**Book-return robot for public libraries**

**Who needs it**
- City libraries, which buy by tender and keep equipment for ten years.
- Readers hand back books wherever they sit; staff stop pushing trolleys.

**What it is**
- A self-driving indoor robot on wheels, with a touch screen and a locked container that takes returned books.

**Volume and cost**
- 100 a year.
- Unit cost at most €6,000, with all tooling paid off by the first 100.

**Books**
- Carries 20 kg.
- Takes books up to A4 and 50 mm thick, posted 700 to 1,000 mm above the floor.
- Reads barcodes and ISO 15693 labels (13.56 MHz).
- One person takes out the full load, with hands never below 650 mm or above 1,100 mm.

**Driving**
- 1 m/s; 8 hours on a charge; full again within 8 hours, unattended.
- Climbs 1:12 ramps laden and crosses 10 mm door sills.
- Turns round in a 900 mm aisle.
- At most 600 mm wide, 650 mm long and 1,550 mm high; at most 65 kg empty.

**Safety**
- Stops from full speed within 0.6 m on a dry floor.
- No single fault in the stop circuit may keep it driving.
- Never drives down a stair.
- A firm press (10 N) anywhere on the screen neither rocks the robot nor moves the screen.
- Staff can push it aside when it is off or flat.

**Must fit**
- Existing charging stations: two contacts, one above the other, 30 mm apart, their middle 145 mm above the floor, 6 A.
- Panel controls in 22 mm holes to IEC 60947-5-1.

**Service**
- A technician with ordinary hand tools changes the battery on site within 15 minutes.
- Worn parts must stay obtainable for ten years.

**Design reasoning**

Positions are in mm from the middle of the drive-wheel axis: x rearward, y to the robot's right, z up from the floor.

**What the library asks of the machine**

Laden, I plan for 55 + 20 = 75 kg, or 736 N. A 1:12 ramp pulls back with 736 × 0.083 = 61 N. The hardest push at screen height is the one that tips the laden robot backward, about 736 × 204 / 1,250 = 120 N. That sizes everything above the base.

**1. A round base that turns on the spot**

Two driven wheels stand on the middle axis of a 500 mm round base. A steered chassis needs room to swing, which a 900 mm aisle doesn't give. Only the screen reaches far beyond the base. At full tilt it sweeps a radius of about 330 mm.

**2. Casters carry the body, springs press the tyres**

- Four swivel casters, bolted rigidly to the base, hold the tall body steady. Sprung casters would let it sway.
- Rigid drive wheels would hang free at a ramp's foot, where the floor lies 141 × 194 / 335 / 12 = 6.8 mm below the casters' plane. Each wheel therefore rides on a trailing arm with 10 mm of travel each way.
- The spring gives 45 N at 154 mm from the pivot, and the axle is at 90 mm: 77 N. The motor's 33 N and the arm's weight bring each tyre to about 120 N.
- A flat steel beam, 30 × 5, ties the arms and resists roll.

**3. Hub motors without gears**

On the ramp each wheel needs 61 / 2 × 0.07 = 2.1 N m. A bought 140 mm hub motor gives 5 N m rated, and its spring brake holds 6 N m. Going up, the tyres need a friction of at most 61 / 240 = 0.25, plus rolling drag. Braked nose down, the arms lift and the tyres need 61 / (240 - 61 × 50 / 90) = 0.30. A geared motor with a belt would take the space between the wheels, where the 7 kg battery keeps the weight low.

**4. The bin comes out of the back, not the top**

Lifted through the lid, at 937 mm, the bin would bring its grips to nearly 1,290 mm. It stands instead on a tray on two ball slides. They travel 360 mm and leave it 5 mm clear of the posting mouth. The grips are then at 734 mm.

The mouth is 226 × 60 mm, with its sill at 812 mm. A flap hangs inside it and shuts by its own weight on a seat that leans 10°. A solenoid bolt locks it. The door below and around the mouth turns on one 8 mm rod. Its pull is a slot in the upper skin, at 700 mm; in the lower skin it would be at 540 mm, 110 mm too low for the hands.

**5. The screen stands on its own spine**

A mast on the drum would send every push through the book compartment. Two steel tubes, 20 × 2, rise from the deck in front of the drum instead. At the heel the 120 N push gives 120 × 929 / 2 / 464 = 120 MPa, about half the yield of S235. The drum comes off without touching the screen.

**6. A screen tilted by hand**

A motor, brake and encoder would eat into the cost target for a movement that is rarely needed. Disc springs press two acetal washers with 660 N: 660 × 0.2 × 14.5 mm × 2 = 3.8 N m, against about 0.5 N m from the head's weight. A pin in two arc slots ends the travel at -5° and +25°.

**7. Seeing people, shelves and stairs**

- The lidar looks through a 15 mm slot at z 246, over more than 200°.
- A depth camera at z 860 looks 40° down. With 58° of view it sees the floor from 860 / tan 69° = 0.33 m to 860 / tan 11° = 4.4 m.
- Three cliff sensors guard the edge at a creep.
- The stop button and the bumper act through two channels. Each takes the torque off and sets the brakes.

**8. Shapes that need no expensive moulds**

An injection mould for one large shell costs tens of thousands of euros, or hundreds per robot over the first 100. So:

- **Base shells, drum skins and door:** ABS sheet, cut flat and drape-formed. This asks for a single curve, so base and drum are plain cylinders.
- **Spine cover, rear collar, liner and lid:** vacuum-formed, with rounded edges.
- **Neck, yoke, screen housing, mouth and flap:** sintered PA12, which allows hollows and cable ways. The closed flap needs holes to let the powder out.
- **Plates:** laser-cut. The bottom plate is 5 mm steel, to keep the weight near the floor; deck, shelf and drum plates are aluminium, for the mass limit.
- **Posts and the drum's upright ribs:** aluminium bar, faced and tapped at both ends.
- **Arms, axle clamps and clevises:** milled, because they hold bores and flats in line.
- **Bin:** rotationally moulded HDPE, a hollow body from a cheap mould.

**9. Power and cables that part with the covers**

- The 25.6 V, 30 Ah pack holds 768 Wh: 8.5 hours at 90 W. At 6 A it refills in 5 hours if the robot draws nothing meanwhile.
- Turned to PUSH, the key frees the brakes from the battery or from a small standby pack.
- One Ethernet cable, which also carries power, climbs the spine to the screen. One six-wire lead feeds the drum.
- Each base shell carries its own wiring, with slack and inline plugs.

**Bought parts**

Hub motors, casters, batteries, driver, computers, display, sensors, solenoids, ball slides, controls and hardware. Their plain mounting patterns leave room for substitutes over ten years.

**Order of assembly**

1. Fit posts, clevises, springs, arms, motors, casters and anti-tip feet to the bottom plate.
2. Fit battery, charging contacts, shelf and electronics.
3. Fit the deck with the welded spine frame, then the camera.
4. Bond the covers to blocks already screwed to the frame, which serves as the jig.
5. Fit neck, mast, screen and liner.
6. Build and wire the drum on the bench, slide it in from the rear and bolt it down. Add tray, bin, door and lid.
7. Plug in both base shells and slide them on.

For a new battery, two screws free the rear shell and two thumb screws free the chock. The pack then slides out to the rear.

**Check against the brief**

| Target | Verdict |
|---|---|
| 20 kg of books | Missed for posted books: loosely dropped, they fill its 31 litres at an estimated 10 to 13 kg; the hatch then locks. Slides and base are sized for 20 kg. The bin must grow to 31 × 20 / 10 = 62 litres, and the drum with it, which from tray to mouth has only 3.14 × 2.1² × 4.25 dm = 59 litres from wall to wall; room for both is to be worked out. At the upper estimate such a bin holds 26 kg, so the robot must also weigh the books and lock the hatch at 20 kg |
| A4, 50 mm thick, posting height | Met at the mouth: 226 × 60 mm at 812 to 872 mm. An A4 book can't lie flat in the bin, so its drop is to be tested |
| Barcodes and labels | Readers fitted; reading to be tested |
| Hands 650 to 1,100 mm | Met with power: the bin's grips are at 734 mm, the door's pull at 700 mm. Missed without: the lock's key turns at 541 mm, and a higher place for the lock is to be worked out |
| 1 m/s, 8 h, recharge in 8 h | 1 m/s met by calculation: 136 rpm, where the motor's 150 W at 5 N m allow 286. The 8 h are to be tested: a new battery gives 8.5 h at an estimated 90 W, and the changes add weight. With 6% of its capacity lost it is down to 8 h, so the pack must grow. The recharge isn't shown: for 8 h the robot itself may draw at most 6 - 30 / 8 = 2.25 A in the dock, and less with a larger pack. That draw is to be worked out, and what isn't needed there switched off |
| 1:12 ramp, laden | Met by calculation: 2.1 of 5 N m, and at a friction of 0.4 the tyres grip with 123 N against 61 N and the rolling drag |
| 10 mm sill | Missed from rest: the laden front casters need about 290 N and the tyres grip with about 123 N, so it needs a run-up. Stopped at a sill, it backs off for one, only over floor that it has just crossed; the speed is to be tested |
| 600 × 650 × 1,550 mm | Met: 514 wide; 574 long and 1,397 high at full tilt |
| 900 mm aisle | Met: 660 mm circle |
| 65 kg empty | Met: 55 kg, estimated. The changes have the other 10 kg to share, which is to be checked |
| Stop in 0.6 m | To be tested. Braking lifts the arms about pivots 50 mm up, as driving presses them down: at friction 0.4, 240 × 0.4 × 90 / (90 + 0.4 × 50) = 79 N on 75 kg gives 0.48 m, plus the brakes' closing time |
| Single fault in the stop circuit | Two channels, read back; to be tested with the firmware that proves them |
| Stairs | To be tested |
| 10 N on the screen | To be tested. With a friction of 0.2 at the washers the screen gives way at about 29 N at its lower edge, with 0.1 at (660 × 0.1 × 29 - 500) / 113 = 12.5 N; the robot rocks at about 40 N. Disc springs pressed with only 500 N would let the screen go at about 8 N at 0.1, so the hinge nut must be set by the force at which the screen slips |
| Pushed when off or flat | To be tested |
| Charging station, 22 mm controls | Met: bars 30 mm apart about z 145; 22.3 mm holes |
| Battery in 15 minutes | To be tested |
| Parts for ten years | To be settled with suppliers |
| €6,000 | Not costed: parts, work and the tooling's share over 100 robots are to be priced before release |

Weak spots:

- **Pushes from behind.** At screen height, empty, it starts to rock at about 26 N and goes over at an estimated 50 to 60 N. A 500 mm base can't do much better at this height. Seven feet, 15 mm over the floor, catch part of the tilt. The base must grow toward the brief's 600 × 650 mm, casters and feet with it, and the arm springs must press harder in step with its weight: at 65 + 20 = 85 kg, today's would stop it in 85 / (2 × 79) = 0.54 m, plus the brakes' closing time. What push it then bears is to be tested, and its stop too. The spine's tubes must be worked out again for that harder push.
- **Full tray drawn out.** With the rear casters turned forward, the front ones carry almost nothing. A rear prop must reach the floor before the tray comes out, tested with someone leaning on it.
- **Screen height.** Its upper part is high for a seated reader, so the return also works from the code reader in the mouth: a card or barcode held under it unlocks the hatch.

The model below still lacks the larger bin, drum and battery, the weighing of the books, the higher lock, the larger base with its casters, feet and stronger arm springs, and the rear prop. All of them, and every test above, must come before its release.

design.py (build123d, millimetres) builds the pieces and their assembly, and ends with product, the parts list, where each made piece names the folder of its shop programs. Part 1 of 4:

FILE: design.py
"""Library book-return robot: a round two-wheel base, a spine with mast and screen, and a book drum. Its front is -x."""
import functools
from math import atan2, cos, degrees, hypot, radians, sin, tan

from build123d import *


def sind(angle):
    return sin(radians(angle))


def cosd(angle):
    return cos(radians(angle))


def tand(angle):
    return tan(radians(angle))


def polar(r, angle):
    """A place in plan; angles count from the rear (+x) toward the robot's right (+y)."""
    return (r * cosd(angle), r * sind(angle))


def both(*values):
    return [side * v for v in values for side in (-1, 1)]


def grid(dx, dy, at=(0, 0)):
    """The corners of a pattern dx by dy about a place; a pair if one size is 0."""
    return sorted({(at[0] + x, at[1] + y) for x in both(dx / 2) for y in both(dy / 2)})


CLEAR = {3: 3.4, 4: 4.5, 5: 5.5, 6: 6.6, 8: 9, 2.2: 2.7, 2.9: 3.4, 3.5: 4.5}  # clearance holes by screw
PILOT = {2.2: 1.7, 2.9: 2.3, 3.5: 2.8}  # pilot holes of tapping screws
SINK = {3: 6.72, 4: 8.96, 6: 13.44}  # heads to ISO 10642
INSERT_D, INSERT_L = 5, 8

# Base shells
BASE_R, SHELL_T, SKIRT_Z, SEAM_Z, RIM_Z, SEAM = 250, 4, 30, 320, 360, 1
SHELL_IN, SHELL_HALF, SHELL_TOP = BASE_R - SHELL_T, 89.9, SEAM_Z - SEAM / 2
SCAN_Z, SLOT_H, SLOT_HALF = 246, 15, 77.5
BUMPER_Z, BUMPER_H, BUMPER_T, BUMPER_LEAD, LEAD_D = 59, 22, 7, 239, 8
CAP_ANGLES, CAP_Z, CAP_W, CAP_H, CAP_SUNK = both(59), 148, 40, 76, 2
SONARS, SONAR_D = [(angle, z) for angle in (210, 150) for z in (115, 157)], 16.4
REAR_SONAR = (5, 270)  # watches the side where books are posted
KEY_ANGLE, KEY_Z, CORD_Z, PANEL_HOLE = 42, 262, 225, 22.3
BAR_L, BAR_W, BAR_T, BAR_TAP, BAR_PITCH, BAR_SCREWS, BAR_X, BAR_SLEEVE_D = 70, 10, 12, 8.5, 30, 44, 237, 6  # charging bars under the lidar, which finds the dock
CHARGE_Z, CHARGE_H, CHARGE_HALF, CHARGE_WALL, CHARGE_HOLES = 145, 60, 10.5, 5, grid(0, 64, (206, 0))
LIGHT_T, LIGHT_H, LIGHT_Z, LIGHT_LEAD = 6, 8, 70, 59  # inside the skirt

# Chassis
PLATE_R, PLATE_Z, PLATE_T, SHELF_R, SHELF_T = 238, 97, 5, 236, 4
DECK_R, DECK_T = PLATE_R, PLATE_T  # one clip fits both edges
POST_D, LOW_POST_L, POST_L, POST_TAP, POSTS, STUD_L = 20, 82, 112, 16, grid(206, 184, (-27, 0)), 25
TIP_FEET = grid(0, 58, (-222, 0)) + grid(260, 350) + [(222, 0)]  # they hang 15 mm over the floor, and catch the robot when it is pulled over
PLATE_TOP = PLATE_Z + PLATE_T
SHELF_Z = PLATE_TOP + LOW_POST_L
SHELF_TOP = SHELF_Z + SHELF_T
DECK_Z = SHELF_TOP + POST_L
DECK_TOP = DECK_Z + DECK_T
BLOCK_IN, BLOCK_W, BLOCK_H, BLOCK_R = 219, 24, 11, 227
BLOCK_ANGLES, COLLAR_ANGLES = both(106, 74), both(96, 124, 36, 84)  # the front half first
CLIPS = [(a, z) for middle, side in ((161, 114), (24, 66)) for z, angles in ((PLATE_Z, both(middle, side)), (DECK_Z, both(middle))) for a in angles]
CLIP_IN, CLIP_LEG, CLIP_PLAY = 226, 5, 0.5
BLOCK_HOLES, COLLAR_HOLES = ([polar(BLOCK_R, a) for a in angles] for angles in (BLOCK_ANGLES, COLLAR_ANGLES))
CASTERS, CASTER_D, CASTER_TRAIL, CASTER_PITCH, CASTER_T = grid(0, 160, (-163, 0)) + grid(0, 124, (172, 0)), 75, 22, 41, 2.5
CASTER_WASHER_T, CASTER_HOLES = 1, [p for at in CASTERS for p in grid(CASTER_PITCH, CASTER_PITCH, at)]
GROMMET_D, GROMMET_BORE, WAY_D, WAY_BORE = 30, 26, 20, 17

# Drives and suspension: the body stands on its four casters; two sprung trailing arms, tied by a twist beam against roll, press each tyre down with 120 N
WHEEL_D, WHEEL_W, TRACK, SHAFT_D, SHAFT_FLATS, SHAFT_END, BRAKE_D, BRAKE_L = 140, 44, 380, 15, 12, 120, 76, 16
AXLE_Z = WHEEL_D / 2
ARM_Y, ARM_W, PIVOT_X, PIVOT_Z, BOSS_R, SWING, LUG_HALF = 136, 28, -90, 50, 12, 6.4, 22
PIN_D, BUSH_D, BUSH_L, BUSH_FLANGE_D, BUSH_FLANGE = 10, 14, 12, 19, 1.5
PIN_PLAY, PIN_HEAD_D, PIN_HEAD, PIN_GROOVE, PIN_END, PRESS = 0.08, 15, 2.5, (8, 1.05), 4, 0.04  # the press closes the bushes by 0.03
CLAMP_GAP, CLAMP_H, CLAMP_HOLES, CLAMP_TAP, GROOVE_W = 1, 14.5, grid(28, 15), 12, SHAFT_D + 0.2
CLEVIS_T, CLEVIS_IN, CLEVIS_L, CLEVIS_WEB, CLEVIS_LOW, CLEVIS_TAP, SET_SCREW_L = 10, 32, 34, 5, 13, 13, 8
CLEVIS_HALF, CLEVIS_H, CHEEK_MID = CLEVIS_IN / 2 + CLEVIS_T, PLATE_Z - PIVOT_Z, (CLEVIS_IN + CLEVIS_T) / 2
CLEVIS_BOLTS = grid(22, 2 * CHEEK_MID)
CLEVIS_HOLES = [(PIVOT_X + x, middle + y) for middle in both(ARM_Y) for x, y in CLEVIS_BOLTS]
PIN_GRIP = 2 * CLEVIS_HALF + 0.6
BUFFER_D, BUFFER_T, BUFFER_X = 16, 5, 26
BUFFERS = grid(0, 2 * ARM_Y, (PIVOT_X - BUFFER_X, 0))
ARM_TOP = round(PIVOT_Z + (CLEVIS_H - BUFFER_T) * cosd(SWING) - (BUFFER_X + BUFFER_D / 2) * sind(SWING), 1)
ARM_LOW, ARM_HOLLOW_R, NOSE_X, NOSE_H, BAY_HALF, LEG_W, SEAT_END = PIVOT_Z - BOSS_R, 9, -128, 8, 32, 10, 78
SPRING_X, SPRING_D, SPRING_WIRE, SPRING_COILS, SPRING_FREE, SPRING_L = 64, 25, 2, 8, 75, 48  # 45 N as fitted
SPRINGS, SEAT_Z, BUMP_STOP_D, BUMP_STOP_H, BUMP_STUD = grid(0, 2 * ARM_Y, (SPRING_X, 0)), PLATE_Z - SPRING_L, 20, 15, 10
BEAM_X, BEAM_W, BEAM_T, BEAM_TAP = -53, 30, 5, 14
BEAM_BOLTS = grid(14, 0, (BEAM_X, 0))
BEAM_HOLES = [(x, y) for y in both(ARM_Y) for x, _ in BEAM_BOLTS]

# Battery and electronics of the base
BATTERY, BATTERY_X, STRAP_T, STRAP_HALF, STRAP_X, STRAP_W, STRAP_HOLE = (300, 150, 78), 30, 1.5, 98, 42, 30, 89
STRAP_IN, STRAP_H, STRAP_HOLES = BATTERY[1] / 2 + 1, BATTERY[2] + 1, grid(2 * STRAP_X, 2 * STRAP_HOLE)
CHOCK_T, CHOCK_W, CHOCK_H, CHOCK_FOOT, CHOCK_SCREWS, PAD, PAD_T, PAD_FITTED = 3, 60, 40, 28, grid(0, 40, (19, 0)), (56, 28), 6, 4
CHOCK_X = BATTERY[0] / 2 + PAD_FITTED
CHOCK_HOLES = [(BATTERY_X + side * (CHOCK_X + x), y) for side in (-1, 1) for x, y in CHOCK_SCREWS]
STANDBY_AT, STANDBY, STANDBY_EARS = (125, 130), (58, 46, 50), grid(78, 0)
STANDBY_HOLES = [(STANDBY_AT[0] + x, STANDBY_AT[1] + y) for x, y in STANDBY_EARS]
LIDAR_X, LIDAR_SCAN, LIDAR_HOLES = -185, 43, grid(40, 40)
BRACKET_T, BRACKET_W, BRACKET_IN, BRACKET_HALF, BRACKET_HOLE = 2, 56, 33, 58, 49
BRACKET_H, BRACKET_HOLES = SCAN_Z - LIDAR_SCAN - SHELF_TOP - BRACKET_T, grid(36, 2 * BRACKET_HOLE)
DRIVER_AT, DRIVER, COMPUTER_AT, COMPUTER, FLANGE_T = (75, 0), (97, 130, 31), (0, -168), (110, 96, 40), 3
DRIVER_HOLES, COMPUTER_HOLES = grid(80, 141, DRIVER_AT), grid(121, 80, COMPUTER_AT)
FAN_AT, FAN, FAN_H = (-15, 175), 50, 10
FAN_HOLES = grid(40, 40, FAN_AT)
RESISTOR_AT, RESISTOR, RESISTOR_EARS = (145, -135), (50, 16, 16), [(-20, -11), (20, 11)]
RESISTOR_HOLES = [(RESISTOR_AT[0] + x, RESISTOR_AT[1] + y) for x, y in RESISTOR_EARS]
CLIFF_R, CLIFF_ANGLES, CLIFF_PITCH, CLIFF_H, EYE_D = 222, (223, 180, 137), 28, 14, 12
ON_CLIFFS = [Pos(*polar(CLIFF_R, a), PLATE_TOP) * Rot(0, 0, a - 90) for a in CLIFF_ANGLES]
BOARD_T, BOARD_LIFT, BOARD_MARGIN = 1.6, 6, 4.5
POWER_AT, POWER_SIZE, CONTROL_AT, CONTROL_SIZE = (173, 0), (90, 136), (-55, 0), (90, 120)
LATCH_BOARD_AT, LATCH_BOARD_SIZE = (-105, 0), (80, 110)
MOTOR_WAYS, SENSOR_WAYS, BATTERY_WAYS = grid(0, 196, (5, 0)), grid(0, 196, (-90, 0)), grid(0, 180, (190, 0))
MOTOR_TIES = grid(0, 152, (35, 0))  # each a cable tie through two holes of the deck
SHELF_WAYS, DECK_WAYS = [*MOTOR_WAYS, *SENSOR_WAYS, *BATTERY_WAYS], [(108, -165), (-55, 0)]

# Collar and spine
COVER_T, COVER_EDGE, COVER_IN_R = 3, 12, 236
SPINE_HALF, FLARE_R, WAIST_R, FLARE_ANGLE = 89, 100, 1300, 11
KNEE_Z, KNEE_R, LEAN, TIP_Z, TIP_CORNER = 898, 120, 36, 1113, 45
LINER_R, LINER_OUT_R, LINER_INSET, LINER_EDGE, LINER_Z, LINER_HALF = 219, 238, 4, 10, 352, 175
SEAT_RING_Z, SEAT_RING_T, SEAT_RING_IN, SEAT_RING_HALF = 348, 3, 208, 157
DRIVER_HOLE = 10  # over each base shell's two screws
KNEE_X = KNEE_R - BASE_R
KNEE = Axis((KNEE_X, 0, KNEE_Z), (0, 1, 0))
LEANING = Pos(KNEE_X, 0, KNEE_Z) * Rot(0, LEAN, 0) * Pos(-KNEE_X, 0, 0)  # the spine's own frame above the knee

# Spine frame and depth camera
TUBE_D, TUBE_WALL, TUBE_X, TUBE_Y, TUBE_START, HEEL_R, TUBE_LEAN = 20, 2, -226, 64, -110, 40, 140
FOOT_X, FOOT_HALF, FOOT_T, FOOT_HOLES = (-190, -105), 78, 6, grid(56, 72, (-147, 0))
TUBE_Z = DECK_TOP + FOOT_T + TUBE_D / 2
BRIDGE_T, BRIDGE_HALF, BRIDGE_Z, SPINE_BLOCK_Y, LINER_SCREW_S = 4, TUBE_Y - TUBE_D / 2, (540, 790), 24, 120
BRIDGE_X = TUBE_X - BRIDGE_T
CAMERA, CAMERA_X, CAMERA_Z, CAMERA_DIP, CAMERA_PITCH = (64, 20), -231, 860, 40, 45  # it sees the floor from 0.33 to 4.4 m ahead
WINDOW, WINDOW_Z, WINDOW_CORNER, MOUNT_Z, MOUNT_SEAT = (68, 40), 844, 6, (806, 841, 872), 3
WIFI, WIFI_Z = (14, 80), 680

# Mast and elbow
MAST_X, NECK_D, NECK_TOP, MAST_D, MAST_WALL, ELBOW_Z, ELBOW_D, TILT = -184, 72, 1133, 58, 4, 1240, 68, 6
TILT_RANGE = (-5 - TILT, 25 - TILT)
MAST_Z, MAST_TOP, MAST_SCREW, MAST_ANGLES = NECK_TOP - 30, ELBOW_Z - 42, 15, both(40)  # sockets and screws
NECK_FOOT_D, NECK_HOLES, NECK_WINDOW, NECK_WINDOW_Z = 62, grid(36, 49, (0, 50.5)), (64, 93), 1025.3
BARREL_HALF, WASHER_T, WASHER_D, CHEEK_Y, NUT_Y, ELBOW_CAP_T = 18, 1, 42, 31, 26, 10  # widths
HINGE_D, HINGE_L, DISC_H, STOP_R, STOP_PIN_D, STOP_PIN_L, CAP_SCREW_R = 10, 55, 1, 25, 6, 60, 22  # friction hinge
ELBOW = Pos(MAST_X, 0, ELBOW_Z)
HEAD = ELBOW * Rot(0, TILT, 0)

# Screen; its frame has x across, y up, and z forward from its back
REACH, SCREEN_ARM_H, SCREEN, SCREEN_CORNER, POD, BACK_H, BEZEL_T = 82, 46, (150, 226), 14, (44, 13), 17, 3
BARREL_BLEND, SCREEN_BLEND = 10, 4
FACE = Plane((-REACH, 0, 0), x_dir=(0, -1, 0), z_dir=(-1, 0, 0))
ON_SCREEN = HEAD * FACE.location
BACK_T, BACK_WALL, ARM_HOLES, BEZEL_HOLES, BEZEL_PAD, BEZEL_SEAT, VIEW = 4, 2, grid(22, 30), grid(108, 213), 5, 2.5, (121, 193)
HEAD_PC_AT, HEAD_PC, HEAD_PC_Z, SPEAKERS, LENS_Y = (0, 62), (100, 44), 7, grid(80, 0, (0, -60)), 116
HEAD_PC_HOLES = grid(92, 36, HEAD_PC_AT)

# Drum
DRUM_R, SKIN_T, DRUM_Z, LID_Z, LID_UNDER, LID_TOP_R, LID_EDGE, LID_T = 214, 4, 352, 902, 932, 203, 9, 3.2
SKIN_IN, SKIN_TOP, SKIN_FROM, SKIN_TO = DRUM_R - SKIN_T, LID_Z - SEAM / 2, 75.1, 179.9
LID_TOP, LID_PLATE_R, LID_PLATE_T, LID_RIM = LID_UNDER + LID_T, 189, 2, 1.5
DOOR_Z, DOOR_TOP, DOOR_HALF, DOOR_OPEN = 362, 592, 74.4, 110
SILL_Z, SILL_T, MOUTH_HALF, MOUTH_ANGLE = 812, 3, 119, 35.4
NOTCH_Z, PANEL_Z = SILL_Z - SILL_T - SEAM, DOOR_TOP + SEAM
SCANNER_X, SCANNER, ROOF_T = 193, (20, 40, 24), 2.5
SCANNER_HOLES = grid(0, 30, (SCANNER_X, 0))
PULL_SLOT_Z, PULL_SLOT_H, PULL_SLOT_HALF = 700, 26, 8
STOP_ANGLE, STOP_Z = 105, 815

# Drum frame
FRAME_R, FLOOR_Z, FLOOR_T, RING_Z, RING_T, RING_END, TOP_Z, TOP_T, TOP_END = 209.5, 355, 6, 559, 6, 110, 883, 4, 140
FLOOR_TOP, RING_TOP, TOP_TOP = FLOOR_Z + FLOOR_T, RING_Z + RING_T, TOP_Z + TOP_T
FEET, HAND_HOLE_AT, HAND_HOLE, RING_BAY_X = grid(220, 230), (-95, 0), (130, 66), -170
RIB_D, RIBS = 16, [polar(199, a) for a in both(90, 150)]
SKIN_BLOCK_IN, SKIN_BLOCK_H, SKIN_BLOCK_R, SKIN_ANGLES = 190, 14, 199, [-81, -168, 81, 168]
SKIN_HOLES = [polar(SKIN_BLOCK_R, a) for a in SKIN_ANGLES]
FLOOR_WAY, RING_WAYS, TOP_WAYS = (-187, 0), [(-193, 0), (28, -178)], [(-180, 0), (-60, 150), (-45, -165), (70, -150)]
LID_HOLES = [polar(150, a) for a in both(35, 135)]
ANTENNA_AT, ANTENNA, ANTENNA_LIFT, READER_AT, READER = (25, 0), 150, 35, (20, 135), (70, 44, 16)
INNER_ANTENNA_AT, INNER_ANTENNA_DROP, FILL_AT = (-18, 0), 12, (78, 0)
ANTENNA_HOLES, INNER_ANTENNA_HOLES = (grid(138, 138, at) for at in (ANTENNA_AT, INNER_ANTENNA_AT))
READER_HOLES, FILL_HOLES = grid(80, 0, READER_AT), grid(0, CLIFF_PITCH, FILL_AT)

# Door frame, pivot, lock and catch
DOOR_RIB_IN, DOOR_RIB_T, DOOR_LIFT, DOOR_TAIL, STILES, SPLICE_T, SPLICE_H, SPLICE_HALF = 193, 6, 5, 76.5, [polar(198, a) for a in both(49)], 3, 34, 73
DOOR_RIB_Z = [FLOOR_TOP + DOOR_LIFT + k * (RING_Z - FLOOR_TOP + DOOR_RIB_T) for k in range(3)]
SPLICE_Z = DOOR_RIB_Z[1] + DOOR_RIB_T
DOOR_PIVOT_R, DOOR_PIVOT_ANGLE, DOOR_PIN_D, DOOR_PIN_L, DOOR_COLLAR_D, DOOR_COLLAR = 202, 68, 8, 13, 12, 2
ROD_D, ROD_HOLE, ROD_L, ROD_HEAD, ROD_GROOVE, DOOR_SWEEP_R = 8, 8.2, 570, 30, (6, 0.75), 28
DOOR_PIVOT, DOOR_STOP_R = polar(DOOR_PIVOT_R, DOOR_PIVOT_ANGLE), DOOR_RIB_IN - DOOR_PIN_D / 2
OPEN_STOP = Vector(polar(DOOR_STOP_R, DOOR_TAIL - 1.5)) - Vector(DOOR_PIVOT)  # where the rib's tail will meet its pin
DOOR_PINS = [tuple(Vector(DOOR_PIVOT) + OPEN_STOP.rotate(Axis.Z, DOOR_OPEN))[:2], polar(DOOR_STOP_R, -59.5)]  # open stop, shut stop
BOLT_D, BOLT_OUT, BOLT_STROKE, LATCH_PITCH, LATCH_H = 6, 14, 8, 28, 30
LOCK_ANGLE, LOCK_OUT, KEYHOLE_D, KEYHOLE_L, KEYHOLE_DROP = -64, 16, 10, 14, 18
KEYHOLE_ANGLE = LOCK_ANGLE - degrees((KEYHOLE_L - KEYHOLE_D) / 2 / DRUM_R)  # it runs on toward the free edge, so that the door comes ajar with the key in
DOOR_LATCH, DOOR_REED, REED_D, REED_L, MAGNET_D, MAGNET_L = polar(200, LOCK_ANGLE), polar(201, -72), 5, 25, 5, 5
CATCH, CATCH_ANGLE, CATCH_R, CATCH_SCREWS, STRIKER_T = (14, 30, 14), -58, 200.9, grid(0, 20), 2

# Bin and tray
BIN_X, BIN, BIN_CORNERS, BIN_H, BIN_T, BIN_DRAFT, BIN_EDGE = 15, (310, 296), (50, 90), 395, 3, 1, 10  # 31 litres
GRIP, GRIP_D, GRIP_X, GRIP_Z, TRIM_T, TRIM_H = (76, 36), 38, -4, 350, 2.5, 14  # the side grips lie over the middle of the load
BIN_GUIDE_T, BIN_GUIDE_END, BIN_PLAY, BIN_GUIDE_HOLES, BIN_PAD_T, BIN_PAD_INSET = 6, 80, 1, [(-145, 0), *grid(0, 298, (60, 0))], 10, 18
SLIDE, SLIDE_AT, SLIDE_SCREWS, SLIDE_TAPS, SLIDE_WEB = (350, 53, 19), grid(0, 124, (-6, 0)), grid(300, 0), grid(230, 0, (21, 0)), 2
SLIDE_STAGE = 180  # two such stages bring the whole bin out from under the mouth
SLIDE_HOLES, TRAY_HOLES = ([(x + along, y) for x, y in SLIDE_AT for along, _ in pattern] for pattern in (SLIDE_SCREWS, SLIDE_TAPS))
TRAY_X, TRAY_W, TRAY_R, TRAY_Z, TRAY_T, TRAY_WINDOW = (-155, 155), 311, 188, FLOOR_TOP + SLIDE[2], 4, (190, 80)
LIP_X, LIP_W, LIP_H = 165, 140, 34
TRAY_TOP = TRAY_Z + TRAY_T

# Return hatch: the flap hangs from its top edge, and its own weight shuts it on a leaning seat
HATCH_X, HATCH_Z, HATCH_LEAN, HATCH_OPEN, FLAP_H, FLAP_T, FLAP_WALL, FLAP_HALF, FLAP_END, FLAP_LUG = 155, 878, 10, 77, 85, 10, 1.5, 115.5, 8, 20
WALL_X, LINTEL_Z, CHEEK_IN, CHEEK_T, CHEEK_OUT, CHEEK_X, MOUTH_HOLES = 161, 872, 117, 4, 125, 95, grid(32, 250, (116, 0))
HATCH_PIN_D, HATCH_BORE, HATCH_GROOVE = 6, 6.4, (4, 0.75)
HATCH_GRIP, HATCH_PIN_HALF = CHEEK_OUT + 0.3, CHEEK_OUT + 3
FLAP_BOLT, FLAP_MAGNET, FLAP_BUFFERS = (-FLAP_LUG - BOLT_D / 2 - 0.7, -68), (-15, -43), grid(0, 160, (HATCH_X - 62.5, 0))
HATCH = Pos(HATCH_X, 0, HATCH_Z) * Rot(0, HATCH_LEAN, 0)

ADD, CUT, KEEP = Mode.ADD, Mode.SUBTRACT, Mode.INTERSECT
FLIP = Rot(180, 0, 0)


def spot(frame, x=0, y=0, z=0):
    """Where a point of a frame lies in the product."""
    return tuple((frame * Pos(x, y, z)).position)


def board_holes(size, at=(0, 0)):
    return grid(size[0] - 2 * BOARD_MARGIN, size[1] - 2 * BOARD_MARGIN, at)


def radial(r, angle, z):
    """A frame on a round wall: x along the wall, y up, z outward."""
    return Plane((*polar(r, angle), z), x_dir=(*polar(1, angle + 90), 0), z_dir=(*polar(1, angle), 0))


def across(side, x, y, z):
    """A place whose z points to the right (1) or left (-1)."""
    return Pos(x, y, z) * Rot(-90 * side, 0, 0)


def beside_flap(at, y):
    """A place on the left of the shut flap, in line with a point of its section."""
    return across(-1, *spot(HATCH, at[0], -y, at[1]))


ON_LOCK, ON_LATCH = Pos(*DOOR_LATCH, RING_Z) * Rot(0, 0, LOCK_ANGLE) * FLIP, beside_flap(FLAP_BOLT, CHEEK_OUT) * Rot(0, 0, -90)
ON_REEDS = [Pos(*DOOR_REED, RING_TOP + 2) * FLIP, beside_flap(FLAP_MAGNET, CHEEK_IN + 0.5)]
ON_CATCH = Rot(0, 0, CATCH_ANGLE) * Pos(CATCH_R, 0, TOP_Z)
ON_CAMERA = Plane((CAMERA_X, 0, CAMERA_Z), x_dir=(0, 1, 0), z_dir=(-cosd(CAMERA_DIP), 0, -sind(CAMERA_DIP))).location
LOCK_HOLES, CATCH_HOLES = [spot(ON_LOCK, *at)[:2] for at in grid(0, LATCH_PITCH)], [spot(ON_CATCH, *at)[:2] for at in CATCH_SCREWS]
CLIFF_HOLES = [spot(on, *at)[:2] for on in ON_CLIFFS for at in grid(CLIFF_PITCH, 0)]
DOCK_HOLES = [(-x, y) for x, y in CHARGE_HOLES]
BRACKET_FEET = [(LIDAR_X + x, y) for x, y in BRACKET_HOLES]
BASE_BOARD_HOLES = board_holes(POWER_SIZE, POWER_AT) + board_holes(CONTROL_SIZE, CONTROL_AT)
LATCH_BOARD_HOLES = board_holes(LATCH_BOARD_SIZE, LATCH_BOARD_AT)

# Connectors of the three boards: place, turn, and nets from pin 1 on
CONTROL_BUS = "+12V GND STOP_A STOP_B ENABLE_A ENABLE_B VSENSE DOCKED MOT_ON REL_ON BRAKE_ON CORDED"
DRUM_BUS, CAN_BUS, STOP_LOOPS = "+12V GND CANH CANL STOP_A STOP_B", "CANH CANL GND", "+12V STOP_A STOP_B GND"
POWER_PLUGS = {"J1": ((15, 44), 0, "GND VBAT"), "J2": ((18, -25), 0, "GND VMOT"), "J3": ((-24, 42), 0, "GND DOCK"), "J4": ((-2, 21), 0, "VPUSH VAUX VSW VKEY"),
               "J5": ((-24, -43), 90, "VSW GND"), "J6": ((-28, -24), 90, CONTROL_BUS), "J7": ((-39, 45), 90, "+12V GND"), "J8": ((-28, -6), 90, "VLOGIC GND VREL VBRAKE"),
               "J9": ((-24, 57), 0, "GND CORD"), "J10": ((29, 58), 0, "GND STANDBY")}
CONTROL_PLUGS = {"J1": ((37, 14), 90, CONTROL_BUS), "J2": ((27, -8), 90, DRUM_BUS), "J3": ((38, -10), 90, f"{CAN_BUS} FORWARD"), "J4": ((28, -45), 0, "TX RX GND"),
                 "J5": ((-18, -44), 0, "+3V3 TRIG1 ECHO1 GND +3V3 TRIG2 ECHO2 GND BUMP GND +3V3 CLIFF1 GND +3V3 CLIFF2 GND"),
                 "J6": ((-27, 45), 0, "+3V3 TRIG3 ECHO3 GND +3V3 TRIG4 ECHO4 GND +12V LED_K +3V3 CLIFF3 GND"),
                 "J7": ((5, 52), 0, "+3V3 TRIG5 ECHO5 GND +12V LED_K")}
LATCH_PLUGS = {"J1": ((-32, 12), 90, DRUM_BUS), "J2": ((-32, 32), 90, STOP_LOOPS), "J3": ((-14, -48), 0, "+12V COIL1 LOCKED1 GND SHUT1 GND"),
               "J4": ((14, -48), 0, "+12V COIL2 LOCKED2 GND SHUT2 GND"), "J5": ((20, 44), 0, "+12V GND RFID_TX RFID_RX"),
               "J6": ((32, -8), 90, "+5V GND CODE_TX CODE_RX"), "J7": ((32, 24), 90, "+3V3 GND SDA SCL")}

# Tapped holes of the plates, by thread
PLATE_TAPS = {6: SPRINGS, 5: CASTER_HOLES, 4: STRAP_HOLES + CHOCK_HOLES + DOCK_HOLES + STANDBY_HOLES, 3: CLIFF_HOLES}
SHELF_TAPS = {3: DRIVER_HOLES + COMPUTER_HOLES + BRACKET_FEET + FAN_HOLES + RESISTOR_HOLES + BASE_BOARD_HOLES}
DECK_TAPS = {4: BLOCK_HOLES + COLLAR_HOLES}
FLOOR_TAPS, TRAY_TAPS, RING_TAPS = {4: SLIDE_HOLES}, {4: BIN_GUIDE_HOLES}, {3: LOCK_HOLES, REED_D: [DOOR_REED]}
TOP_TAPS = {3: LID_HOLES + ANTENNA_HOLES + INNER_ANTENNA_HOLES + FILL_HOLES + READER_HOLES + LATCH_BOARD_HOLES}
BRIDGE_TAPS, HEAD_PLATE_TAPS = {4: [(0, 0)]}, {4: [(0, LINER_SCREW_S)]}


# ---------------------------------------------------------------- features

def block(x0, x1, y0, y1, z0, z1, mode=ADD):
    with Locations(((x0 + x1) / 2, (y0 + y1) / 2, (z0 + z1) / 2)):
        Box(abs(x1 - x0), abs(y1 - y0), abs(z1 - z0), mode=mode)


def discs(d, z0, z1, places=((0, 0),), mode=ADD):
    with Locations(*[(x, y, (z0 + z1) / 2) for x, y in places]):
        Cylinder(d / 2, abs(z1 - z0), mode=mode)


def holes(d, z0, z1, places=((0, 0),)):
    discs(d, z0, z1, places, CUT)


def rod(d, start, end, mode=ADD):
    a, b = Vector(start), Vector(end)
    with Locations(Plane((a + b) / 2, z_dir=b - a)):
        Cylinder(d / 2, (b - a).length, mode=mode)


def pad(size, corner, z0, z1, places=((0, 0),), mode=ADD, on=Plane.XY):
    """Rectangles with round corners, or slots if the corner takes the whole width, from z0 to z1 over a plane."""
    with BuildSketch(on.offset(z0)) as outline:
        with Locations(*places):
            if 2 * corner >= min(size):
                SlotOverall(max(size), min(size), rotation=90 * (size[1] > size[0]))
            elif corner:
                RectangleRounded(*size, corner)
            else:
                Rectangle(*size)
    extrude(outline.sketch, z1 - z0, dir=on.z_dir, mode=mode)


def prism(points, z0, z1, mode=ADD, on=Plane.XY):
    with BuildSketch(on.offset(z0)) as outline:
        Polygon(*points, align=None)
    extrude(outline.sketch, z1 - z0, dir=on.z_dir, mode=mode)


def sector(r0, r1, z0, z1, a0, a1, mode=ADD, corner=0):
    with BuildSketch(Plane.XZ.rotated((0, 0, a0))) as section:
        with Locations((r0, z0)):
            Rectangle(r1 - r0, z1 - z0, align=Align.MIN)
        if corner:
            fillet(section.vertices().group_by(Axis.X)[-1], corner)
    revolve(section.sketch, Axis.Z, a1 - a0, mode=mode)


def turned(*points, mode=ADD):
    """A profile of (radius, z) revolved about z."""
    with BuildSketch(Plane.XZ) as section:
        Polygon(*points, align=None)
    revolve(section.sketch, Axis.Z, mode=mode)


def wall_hole(d, r, angle, z):
    rod(d, (*polar(r - 8, angle), z), (*polar(r + 2, angle), z), CUT)


def wall_slot(part, r, angle, half, z, height):
    """A level slot with round ends in a round wall."""
    sector(r - 8, r + 2, z - height / 2, z + height / 2, angle - half, angle + half, CUT)
    fillet([e for e in part.edges().filter_by(GeomType.LINE) if abs(abs(e.center().Z - z) - height / 2) < 0.01], height / 2 - 0.5)


def pierce(*patterns):
    """Round holes in the open sketch; each pattern is {diameter: places}."""
    for pattern in patterns:
        for d, places in pattern.items():
            with Locations(*places):
                Circle(d / 2, mode=CUT)


def folded(points, t, z0, z1, on):
    """Sheet of thickness t along a middle line with square turns, bent at an inside radius of t."""
    with BuildSketch(on.offset(z0)) as section:
        with BuildLine():
            middle = FilletPolyline(*points, radius=1.5 * t, mode=Mode.PRIVATE)
            sides = [Wire(middle.edges()).offset_2d(t / 2, side=side, closed=False) for side in (Side.LEFT, Side.RIGHT)]
            add(sides)
            for end in (points[0], points[-1]):
                Line(*[side.vertices().sort_by_distance(end)[0] for side in sides])
        make_face()
    extrude(section.sketch, z1 - z0, dir=on.z_dir)


def hat(t, inside, height, half, width):
    """A top-hat section across y, standing on z = 0."""
    right = [(inside + t / 2, height + t / 2), (inside + t / 2, t / 2), (half, t / 2)]
    folded([(-y, z) for y, z in right[::-1]] + right, t, -width / 2, width / 2, Plane.YZ)


# ---------------------------------------------------------------- chassis

def make_bottom_plate():
    with BuildPart() as p:
        with BuildSketch() as outline:
            Circle(PLATE_R)
            with Locations(*grid(0, TRACK - WHEEL_W + 94)):
                RectangleRounded(WHEEL_D + 10, 100, 6, mode=CUT)  # wheel bays
            with Locations(*grid(0, 2 * ARM_Y - ARM_W + 94)):
                RectangleRounded(2 * BAY_HALF, 100, 6, mode=CUT)  # the arms rise into these
            pierce({24: [polar(PLATE_R - 2, a) for a in (BUMPER_LEAD, 180 - LIGHT_LEAD, LIGHT_LEAD)]})
            pierce(PLATE_TAPS, {CLEAR[6]: POSTS, CLEAR[5]: CLEVIS_HOLES, GROMMET_D: MOTOR_WAYS, EYE_D: [polar(CLIFF_R, a) for a in CLIFF_ANGLES]})
        extrude(outline.sketch, PLATE_T)
        with Locations(*[(x, y, PLATE_T) for x, y in TIP_FEET]):
            CounterSinkHole(CLEAR[6] / 2, SINK[6] / 2, counter_sink_angle=90)
    return p.part


def pillar(d, length):
    with BuildPart() as p:
        discs(d, 0, length)
        chamfer(p.edges().filter_by(GeomType.CIRCLE), 0.5)
        holes(6, 0, POST_TAP)
        holes(6, length - POST_TAP, length)
    return p.part


def make_lower_post():
    return pillar(POST_D, LOW_POST_L)


def make_post():
    return pillar(POST_D, POST_L)


def make_shelf():
    with BuildPart() as p:
        with BuildSketch():
            Circle(SHELF_R)
            pierce(SHELF_TAPS, {CLEAR[6]: POSTS, GROMMET_D: SHELF_WAYS, FAN - 4: [FAN_AT]})
        extrude(amount=SHELF_T)
    return p.part


def make_deck():
    with BuildPart() as p:
        with BuildSketch():
            Circle(DECK_R)
            pierce(DECK_TAPS, {CLEAR[6]: POSTS + FEET, CLEAR[8]: FOOT_HOLES, GROMMET_D: DECK_WAYS})
            pierce({5: [p for at in MOTOR_TIES for p in grid(0, 11, at)]})
        extrude(amount=DECK_T)
    return p.part


def make_battery_chock():
    """With the rear one off, the battery slides out under its straps and between the posts."""
    middle = CHOCK_T / 2
    with BuildPart() as p:
        folded([(middle, CHOCK_H), (middle, middle), (CHOCK_FOOT, middle)], CHOCK_T, -CHOCK_W / 2, CHOCK_W / 2, Plane.XZ)
        holes(CLEAR[4], 0, CHOCK_T, CHOCK_SCREWS)
    return p.part


def make_battery_strap():
    with BuildPart() as p:
        hat(STRAP_T, STRAP_IN, STRAP_H, STRAP_HALF, STRAP_W)
        holes(CLEAR[5], 0, STRAP_T, grid(0, 2 * STRAP_HOLE))
    return p.part


def make_battery_pad():
    with BuildPart() as p:
        pad(PAD, 3, 0, PAD_T)
    return p.part


def make_lidar_bracket():
    with BuildPart() as p:
        hat(BRACKET_T, BRACKET_IN, BRACKET_H, BRACKET_HALF, BRACKET_W)
        holes(CLEAR[3], BRACKET_H, BRACKET_H + BRACKET_T, LIDAR_HOLES)
        holes(CLEAR[3] + 0.5, 0, BRACKET_T, BRACKET_HOLES)
    return p.part


def make_charging_block():
    low, high, back = CHARGE_Z - CHARGE_H / 2, CHARGE_Z + CHARGE_H / 2, BAR_X - CHARGE_WALL
    half = SHELL_IN * sind(CHARGE_HALF) - 0.8
    with BuildPart() as p:
        block(back, BASE_R, -half, half, low + 0.8, high - 0.8)
        discs(2 * BASE_R - 5, low, high, mode=KEEP)
        block(back, BAR_X + 1, -half, half, PLATE_TOP, low + 1)
        for side in (-1, 1):  # feet and gussets, astride the middle cliff sensor
            block(198, back, side * 24, side * half, PLATE_TOP, PLATE_TOP + 8)
            prism([(200, PLATE_TOP + 8), (back, PLATE_TOP + 8), (back, low + 5)], side * (half - 4), side * half, on=Plane.XZ)
        pad((BAR_L + 0.6, BAR_W + 0.6), BAR_W, BAR_X, BASE_R, grid(0, BAR_PITCH, (0, CHARGE_Z)), CUT, Plane.YZ)
        for y, z in grid(BAR_SCREWS, BAR_PITCH, (0, CHARGE_Z)):
            rod(BAR_SLEEVE_D + 0.3 if y < 0 else CLEAR[4], (back, y, z), (BAR_X, y, z), CUT)  # the terminals are clamped on brass sleeves
        holes(CLEAR[4], PLATE_TOP, PLATE_TOP + 8, CHARGE_HOLES)
    return p.part


def make_charging_bar():
    with BuildPart() as p:
        pad((BAR_L, BAR_W), BAR_W, 0, BAR_T)
        holes(4, 0, BAR_TAP, grid(BAR_SCREWS, 0))
    return p.part


# ---------------------------------------------------------------- suspension

def arm_outline():
    """The trailing arm from the side: nose under its buffer, pivot, a bay for the axle clamp, and the spring's seat."""
    lug, leg, boss = AXLE_Z + CLAMP_GAP / 2, BAY_HALF + LEG_W, (PIVOT_X - BOSS_R / 2, ARM_LOW)
    hollows = [(-BAY_HALF, lug), (BAY_HALF, lug), (leg, SEAT_Z)]
    with BuildSketch() as outline:
        Polygon(boss, (-BAY_HALF, ARM_LOW), *hollows[:2], (BAY_HALF, ARM_LOW), (SEAT_END, ARM_LOW), (SEAT_END, SEAT_Z), hollows[2],
                (leg, ARM_TOP - 12), (leg - 12, ARM_TOP), (NOSE_X, ARM_TOP), (NOSE_X, ARM_TOP - NOSE_H), align=None)
        fillet([outline.vertices().sort_by_distance(at)[0] for at in hollows], ARM_HOLLOW_R)
        fillet(outline.vertices().sort_by_distance(boss)[0], BOSS_R)
    return outline.sketch


def make_arm():
    outline, half = arm_outline(), ARM_W / 2
    with BuildPart() as p:
        extrude(Plane.XZ * outline, half, both=True)
        rod(BUSH_D, (PIVOT_X, -half, PIVOT_Z), (PIVOT_X, half, PIVOT_Z), CUT)
        chamfer([e for e in p.edges().filter_by(GeomType.CIRCLE) if abs(e.radius - BUSH_D / 2) < 0.01], 0.5)
        block(-GROOVE_W / 2, GROOVE_W / 2, -half, half, AXLE_Z, AXLE_Z + SHAFT_FLATS / 2, CUT)  # takes the motor shaft's flat
        holes(6, AXLE_Z, AXLE_Z + CLAMP_GAP / 2 + CLAMP_TAP, CLAMP_HOLES)
        holes(6, ARM_LOW, ARM_LOW + BEAM_TAP, BEAM_BOLTS)
        holes(6, ARM_LOW, SEAT_Z, [(SPRING_X, 0)])
    return p.part


def make_axle_clamp():
    with BuildPart() as p:
        pad((2 * LUG_HALF, ARM_W), 2, -CLAMP_H, 0)
        block(-GROOVE_W / 2, GROOVE_W / 2, -ARM_W, ARM_W, (CLAMP_GAP - SHAFT_FLATS) / 2, 0, CUT)
        holes(CLEAR[6], -CLAMP_H, 0, CLAMP_HOLES)
    return p.part


def make_twist_beam():
    """Resists with 6.5 N m a degree when one wheel rises alone."""
    with BuildPart() as p:
        pad((BEAM_W, 2 * ARM_Y + ARM_W), 3, 0, BEAM_T, [(BEAM_X, 0)])
        holes(CLEAR[6], 0, BEAM_T, BEAM_HOLES)
    return p.part


def make_clevis():
    """Hangs under the bottom plate; a set screw keeps the pin from turning in it."""
    with BuildPart() as p:
        pad((CLEVIS_L, 2 * CLEVIS_HALF), 2, -CLEVIS_LOW, CLEVIS_H)
        block(-CLEVIS_L, CLEVIS_L, -CLEVIS_IN / 2, CLEVIS_IN / 2, -CLEVIS_LOW, CLEVIS_H - CLEVIS_WEB, CUT)
        rod(PIN_D, (0, -CLEVIS_HALF, 0), (0, CLEVIS_HALF, 0), CUT)
        chamfer(p.edges().filter_by(GeomType.CIRCLE).sort_by(Axis.Y)[-1], 0.5)
        holes(5, CLEVIS_H - CLEVIS_TAP, CLEVIS_H, CLEVIS_BOLTS)
        holes(5, -CLEVIS_LOW, 0, [(0, CHEEK_MID)])
    return p.part


def bush_profile(seat, length, flange_d, flange):
    """A flanged bush's outside from its tip, where a lead-in helps it into its seat."""
    return [(seat / 2 - 0.4, length), (seat / 2, length - 1), (seat / 2, 0), (flange_d / 2, 0), (flange_d / 2, -flange)]


ARM_BUSH = bush_profile(BUSH_D + PRESS, BUSH_L, BUSH_FLANGE_D, BUSH_FLANGE)
PIN_R = (PIN_D - PIN_PLAY) / 2
PIVOT_PIN = [(PIN_R - 0.6, PIN_GRIP + PIN_END), (PIN_R, PIN_GRIP + PIN_END - 1), (PIN_R, 0), (PIN_HEAD_D / 2, 0), (PIN_HEAD_D / 2, -PIN_HEAD)]
DOOR_PIN = bush_profile(DOOR_PIN_D, DOOR_PIN_L - DOOR_COLLAR, DOOR_COLLAR_D, DOOR_COLLAR)


def sleeve(profile, bore):
    with BuildPart() as p:
        turned((bore / 2, profile[-1][1]), *profile[::-1], (bore / 2, profile[0][1]))
    return p.part


def make_arm_bush():
    return sleeve(ARM_BUSH, PIN_D)


def make_pivot_pin():
    with BuildPart() as p:
        add(sleeve(PIVOT_PIN, 0))
        sector(PIN_GROOVE[0] / 2, PIN_D, PIN_GRIP, PIN_GRIP + PIN_GROOVE[1], 0, 360, CUT)  # for a DIN 6799 clip 8
    return p.part


def ring(d, bore, length):
    with BuildPart() as p:
        discs(d, 0, length)
        holes(bore, 0, length)
    return p.part


def make_arm_buffer():
    return plug(BUFFER_D, 0, BUFFER_T)


def make_arm_spring():
    return ring(SPRING_D, SPRING_D - 2 * SPRING_WIRE, SPRING_L)


# ---------------------------------------------------------------- base shells

def make_front_shell():
    with BuildPart() as p:
        sector(SHELL_IN, BASE_R, SKIRT_Z, SHELL_TOP, 180 - SHELL_HALF, 180 + SHELL_HALF)
        wall_slot(p, BASE_R, 180, SLOT_HALF, SCAN_Z, SLOT_H)
        for angle, z in SONARS:
            wall_hole(SONAR_D, BASE_R, angle, z)
        wall_hole(LEAD_D, BASE_R, BUMPER_LEAD, BUMPER_Z)
        sector(SHELL_IN - 1, BASE_R + 1, CHARGE_Z - CHARGE_H / 2, CHARGE_Z + CHARGE_H / 2, 180 - CHARGE_HALF, 180 + CHARGE_HALF, CUT)
    return p.part


def make_rear_shell():
    with BuildPart() as p:
        sector(SHELL_IN, BASE_R, SKIRT_Z, SHELL_TOP, -SHELL_HALF, SHELL_HALF)
        wall_hole(SONAR_D, BASE_R, *REAR_SONAR)
        for angle in CAP_ANGLES:
            pad((CAP_W, CAP_H), CAP_W, -8, 2, mode=CUT, on=radial(BASE_R, angle, CAP_Z))
        for z in (KEY_Z, CORD_Z):
            wall_hole(PANEL_HOLE, BASE_R, KEY_ANGLE, z)
    return p.part


def make_side_cap():
    """Sits a little sunk in the shell, bonded by its flange from inside."""
    with BuildPart() as p:
        pad((CAP_W + 16, CAP_H + 16), CAP_W, SHELL_IN - 6, SHELL_IN + 1, on=Plane.YZ)
        discs(2 * SHELL_IN, -CAP_H, CAP_H, mode=KEEP)
        pad((CAP_W - 1, CAP_H - 1), CAP_W, SHELL_IN - 3, BASE_R, on=Plane.YZ)
        sector(SHELL_IN - 2, BASE_R - CAP_SUNK, -CAP_H, CAP_H, -20, 20, KEEP)
    return p.part


def bonded_block(inner, outer, height):
    block(inner, outer + 1, -BLOCK_W / 2, BLOCK_W / 2, 0, height)
    sector(inner - 5, outer, 0, height, -20, 20, KEEP)


def make_shell_block():
    with BuildPart() as p:
        bonded_block(BLOCK_IN, SHELL_IN, BLOCK_H)
        holes(CLEAR[5], 0, BLOCK_H, [(BLOCK_R, 0)])  # wide, so that the shell can grow with heat
    return p.part


def make_shell_clip():
    """A fork that slides over the edge of the bottom plate or the deck."""
    slot, root = (PLATE_T + CLIP_PLAY) / 2, PLATE_R + CLIP_PLAY
    jaw = [(root, slot), (CLIP_IN + 4, slot), (CLIP_IN, slot + 2)]
    with BuildPart() as p:
        block(CLIP_IN, BASE_R, -BLOCK_W / 2, BLOCK_W / 2, -slot - CLIP_LEG, slot + CLIP_LEG)
        sector(CLIP_IN - 5, SHELL_IN - 0.05, -BLOCK_W, BLOCK_W, -20, 20, KEEP)
        prism([(x, -z) for x, z in jaw[::-1]] + jaw, -BLOCK_W, BLOCK_W, CUT, Plane.XZ)
    return p.part


def make_collar_block():
    with BuildPart() as p:
        bonded_block(BLOCK_IN, BASE_R - COVER_T, SEAT_RING_Z - DECK_TOP)
        block(DECK_R, BASE_R, -BLOCK_W, BLOCK_W, 0, SEAM_Z + SEAM - DECK_TOP, CUT)  # clears the base shell
        holes(CLEAR[5], 0, SEAT_RING_Z - DECK_TOP, [(BLOCK_R, 0)])
    return p.part


# ---------------------------------------------------------------- collar and spine

def flare(inset):
    """The spine's edge seen from the front: foot, junction and top of its two arcs, as (y, z)."""
    y = SPINE_HALF + WAIST_R * (1 - cosd(FLARE_ANGLE))
    z = RIM_Z + FLARE_R * (1 - sind(FLARE_ANGLE))
    return [(y + FLARE_R * cosd(FLARE_ANGLE), RIM_Z - inset),
            (y - inset * cosd(FLARE_ANGLE), z - inset * sind(FLARE_ANGLE)),
            (SPINE_HALF - inset, z + WAIST_R * sind(FLARE_ANGLE))]


def spine_edge(inset):
    """The right half of the spine's outline as (y, z), from the collar's rim up to the middle of the tip."""
    foot, join, top = flare(inset)
    with BuildLine() as edge:
        Line((BASE_R + 20, foot[1]), foot)
        RadiusArc(foot, join, FLARE_R + inset)
        RadiusArc(join, top, WAIST_R + inset)
        FilletPolyline(top, (top[0], TIP_Z - inset), (0, TIP_Z - inset), radius=TIP_CORNER - inset)
    return edge.line


@functools.cache
def spine_outline(inset):
    """The outline of collar and spine, carried through their whole depth."""
    edge, low = spine_edge(inset), SEAM_Z - 40
    with BuildPart() as p:
        with BuildSketch(Plane.YZ.offset(-BASE_R - 20)):
            with BuildLine():
                add(edge)
                Polyline((BASE_R + 20, RIM_Z - inset), (BASE_R + 20, low), (0, low))
                mirror(about=Plane.YZ)
            make_face()
        extrude(amount=BASE_R + 40)
    return p.part


@functools.cache
def spine_core(r):
    """All that lies behind the spine's surface of radius r: upright, over the knee, then leaning."""
    with BuildPart() as p:
        discs(2 * r, SEAM_Z - 70, KNEE_Z)
        with BuildSketch(Plane.XY.offset(KNEE_Z)) as crown:
            Circle(r)
            with Locations((KNEE_X - 5, 0)):
                Rectangle(BASE_R, 400, align=(Align.MAX, Align.CENTER), mode=KEEP)
        revolve(axis=KNEE, revolution_arc=LEAN)
        extrude(crown.sketch.rotate(KNEE, LEAN), 320)
    return p.part


def spine_radius(point):
    """The radius of that surface of the spine on which a point lies."""
    x, y, z = point
    turn = min(degrees(atan2(z - KNEE_Z, KNEE_X - x)), LEAN) if z > KNEE_Z else 0
    return hypot((KNEE_X - x) * cosd(turn) + (z - KNEE_Z) * sind(turn) - KNEE_X, y)


def rim_edges(part, r, outline):
    """The edges along which an outline crosses the spine's surface of radius r."""
    on_surface = [e for e in part.edges() if all(abs(spine_radius(e @ t) - r) < 0.01 for t in (0.2, 0.5))]
    return [e for e in on_surface if (e @ 0.5).Z > LINER_Z and outline.shell().distance_to(e @ 0.5) < 0.01]


@functools.cache
def cover_body(inset):
    core, outline = spine_core(BASE_R - inset), spine_outline(inset)
    with BuildPart() as p:
        add(core)
        add(outline, mode=KEEP)
        fillet(rim_edges(p, BASE_R - inset, outline), COVER_EDGE - inset)
    return p.part


@functools.cache
def liner_body(inset):
    core, outline = spine_core(LINER_R + inset), spine_outline(LINER_INSET + inset)
    with BuildPart() as p:
        add(outline)
        add(core, mode=CUT)
        fillet(rim_edges(p, LINER_R + inset, outline), LINER_EDGE - inset)
    return p.part


def neck_window():
    """The cover's opening under the neck's shoulder, from the front."""
    with BuildSketch() as outline:
        with Locations((0, NECK_WINDOW_Z)):
            RectangleRounded(*NECK_WINDOW, NECK_WINDOW[0] / 2 - 0.5)
    return outline.sketch

def make_spine_cover():
    outer, inner, back, window = cover_body(0), cover_body(COVER_T), spine_core(COVER_IN_R), neck_window()
    with BuildPart() as p:
        add(outer)
        add(inner, mode=CUT)
        add(back, mode=CUT)
        block(-300, -SEAM / 2, -300, 300, SEAM_Z + SEAM / 2, TIP_Z + 10, KEEP)
        pad(WINDOW, WINDOW_CORNER, -300, 0, [(0, WINDOW_Z)], CUT, Plane.YZ)  # the depth camera's window
        extrude(Plane.YZ * window, -300, mode=CUT)
    return p.part


def make_rear_collar():
    with BuildPart() as p:
        with BuildSketch(Plane.XZ.rotated((0, 0, -90))):
            for inset, mode in ((0, ADD), (COVER_T, CUT)):
                with Locations((BASE_R - inset, RIM_Z - inset)):
                    RectangleRounded(60, 80, COVER_EDGE - inset, align=Align.MAX, mode=mode)
            with Locations((COVER_IN_R, SEAM_Z + SEAM / 2)):
                Rectangle(60, 80, align=Align.MIN, mode=KEEP)
        revolve(axis=Axis.Z, revolution_arc=180)
        split(bisect_by=Plane.YZ.offset(SEAM / 2))
    return p.part


# Frames on the back of the two bridges and the head plate: x across, y up the spine, z rearward
ON_BRIDGE = [Pos(TUBE_X, 0, z) * Plane.YZ.location for z in BRIDGE_Z]
ON_HEAD_PLATE = LEANING * Pos(TUBE_X, 0, 0) * Plane.YZ.location
LINER_SEATS = [*ON_BRIDGE, ON_HEAD_PLATE * Pos(0, LINER_SCREW_S)]


def make_spine_liner():
    outer, inner, front = liner_body(0), liner_body(COVER_T), spine_core(LINER_OUT_R)
    with BuildPart() as p:
        add(outer)
        add(front, mode=KEEP)
        add(inner, mode=CUT)
        block(-300, 0, -LINER_HALF, LINER_HALF, LINER_Z, TIP_Z, KEEP)
        for seat in LINER_SEATS:
            rod(CLEAR[5], spot(seat), spot(seat, z=10), CUT)
    return p.part


def make_seat_ring():
    with BuildPart() as p:
        sector(SEAT_RING_IN, COVER_IN_R - 0.7, 0, SEAT_RING_T, -SEAT_RING_HALF, SEAT_RING_HALF)
        holes(CLEAR[5], 0, SEAT_RING_T, COLLAR_HOLES)
        holes(DRIVER_HOLE, 0, SEAT_RING_T, BLOCK_HOLES)
    return p.part


def make_spine_block():
    with BuildPart() as p:
        block(-BASE_R, BRIDGE_X, SPINE_BLOCK_Y - 8, SPINE_BLOCK_Y + 8, -12, 12)
        discs(2 * (BASE_R - COVER_T) - 0.1, -12, 12, mode=KEEP)
        rod(PILOT[3.5], (BRIDGE_X, SPINE_BLOCK_Y, 0), (BRIDGE_X - 12, SPINE_BLOCK_Y, 0), CUT)
    return p.part


def make_spine_tube():
    heel = [(TUBE_X + HEEL_R, 0, TUBE_Z), (TUBE_X, 0, TUBE_Z + HEEL_R)]
    with BuildPart() as p:
        with BuildLine() as path:
            Line((TUBE_START, 0, TUBE_Z), heel[0])
            TangentArc(*heel, tangent=(-1, 0, 0))
            Line(heel[1], (TUBE_X, 0, KNEE_Z))
            TangentArc((TUBE_X, 0, KNEE_Z), spot(LEANING, TUBE_X), tangent=(0, 0, 1))
            Line(spot(LEANING, TUBE_X), spot(LEANING, TUBE_X, 0, TUBE_LEAN))
        with BuildSketch(Plane((TUBE_START, 0, TUBE_Z), z_dir=(-1, 0, 0))):
            Circle(TUBE_D / 2)
            Circle(TUBE_D / 2 - TUBE_WALL, mode=CUT)
        sweep(path=path.wire())
    return p.part


def make_spine_foot():
    with BuildPart() as p:
        pad((FOOT_X[1] - FOOT_X[0], 2 * FOOT_HALF), 4, 0, FOOT_T, [(sum(FOOT_X) / 2, 0)])
        holes(CLEAR[8], 0, FOOT_T, FOOT_HOLES)
    return p.part


def cross_plate(low, high, *patterns):
    """A plate welded in between the spine's tubes."""
    with BuildPart() as p:
        with BuildSketch():
            with Locations((0, (low + high) / 2)):
                Rectangle(2 * BRIDGE_HALF, high - low)
            pierce(*patterns)
        extrude(amount=BRIDGE_T)
    return p.part


SPINE_BLOCK_HOLES, MOUNT_HOLES = grid(2 * SPINE_BLOCK_Y, 0), grid(2 * SPINE_BLOCK_Y, 0, (0, MOUNT_Z[0] + 10 - BRIDGE_Z[1]))


def make_lower_bridge():
    return cross_plate(-25, 25, BRIDGE_TAPS, {CLEAR[3.5]: SPINE_BLOCK_HOLES})


def make_camera_bridge():
    return cross_plate(-20, MOUNT_Z[1] - 1 - BRIDGE_Z[1], BRIDGE_TAPS, {CLEAR[3.5]: SPINE_BLOCK_HOLES + MOUNT_HOLES})


def make_camera_mount():
    """Tilts the depth camera toward the floor, and closes the window behind it."""
    (low, ledge, high), half, back = MOUNT_Z, CAMERA[0] / 2, TUBE_X + 3
    seat = [spot(ON_CAMERA, 0, side * (CAMERA[1] / 2 + 0.3), out)[::2] for side, out in ((-1, 30), (-1, 0), (1, 0), (1, 14))]
    with BuildPart() as p:
        prism([(-BASE_R, low), (BRIDGE_X, low), (BRIDGE_X, ledge), (back, ledge), (back, high), (-BASE_R, high)], -half, half, on=Plane.XZ)
        discs(2 * (BASE_R - COVER_T) - 1, low, high, mode=KEEP)
        prism([(-BASE_R, WINDOW_Z - WINDOW[1] / 2 - 4), *seat[::-1]], -half, half, CUT, Plane.XZ)
        for x in both(CAMERA_PITCH / 2):
            rod(CLEAR[3], spot(ON_CAMERA, x), spot(ON_CAMERA, x, 0, -MOUNT_SEAT), CUT)
            rod(7, spot(ON_CAMERA, x, 0, -MOUNT_SEAT), spot(ON_CAMERA, x, 0, -20), CUT)
        for at in MOUNT_HOLES:
            rod(PILOT[3.5], spot(ON_BRIDGE[1], *at), spot(ON_BRIDGE[1], *at, -BRIDGE_T - 12), CUT)
    return p.part


def make_head_plate():
    return cross_plate(2, TUBE_LEAN - 2, HEAD_PLATE_TAPS, {CLEAR[4]: NECK_HOLES})


# ---------------------------------------------------------------- mast and screen

def make_neck():
    """Stands on the head plate, reaches through the spine cover and carries the mast in a socket."""
    cover, plate, axis = spine_core(BASE_R + 0.5), Plane(ON_HEAD_PLATE * Pos(0, 0, -BRIDGE_T)), [(MAST_X, 0)]
    with BuildPart() as hollow:
        discs(MAST_D - 5, KNEE_Z + 90, MAST_Z, axis)
        split(bisect_by=plate.offset(-INSERT_L - 3), keep=Keep.BOTTOM)
    with BuildPart() as p:
        discs(NECK_D, KNEE_Z + 50, NECK_TOP, axis)
        fillet(p.edges().sort_by(Axis.Z)[-1], 3)
        add(cover, mode=CUT)
        discs(NECK_FOOT_D, KNEE_Z + 50, MAST_Z, axis)
        split(bisect_by=plate, keep=Keep.BOTTOM)
        split(bisect_by=Plane(LEANING * Pos(0, 0, 4)))
        holes(MAST_D + 0.3, MAST_Z, NECK_TOP, axis)
        chamfer(p.edges().group_by(Axis.Z)[-1].sort_by(SortBy.RADIUS)[0], 0.8)
        add(hollow.part, mode=CUT)
        holes(24, KNEE_Z, MAST_Z, axis)
        pad((18, 56), 0, -12, 1, [(0, 25)], CUT, plate)  # cable tunnel
        for x, y in NECK_HOLES:
            rod(INSERT_D, spot(plate.location, x, y), spot(plate.location, x, y, -INSERT_L - 1), CUT)
        for angle in MAST_ANGLES:
            seat = Pos(MAST_X, 0) * radial(NECK_D / 2 - 3, angle, MAST_Z + MAST_SCREW).location
            rod(CLEAR[4], spot(seat, z=-6), spot(seat), CUT)
            rod(8.6, spot(seat), spot(seat, z=4), CUT)
    return p.part


def make_mast():
    with BuildPart() as p:
        discs(MAST_D, MAST_Z, MAST_TOP)
        holes(MAST_D - 2 * MAST_WALL, MAST_Z, MAST_TOP)
        for angle in MAST_ANGLES:
            wall_hole(4, MAST_D / 2, angle, MAST_Z + MAST_SCREW)
            wall_hole(CLEAR[4], MAST_D / 2, angle, MAST_TOP - MAST_SCREW)
    return p.part


SPIGOT_R = MAST_D / 2 - MAST_WALL - 0.15
SIDE = Plane.XZ  # x rearward, y up, z toward the robot's left
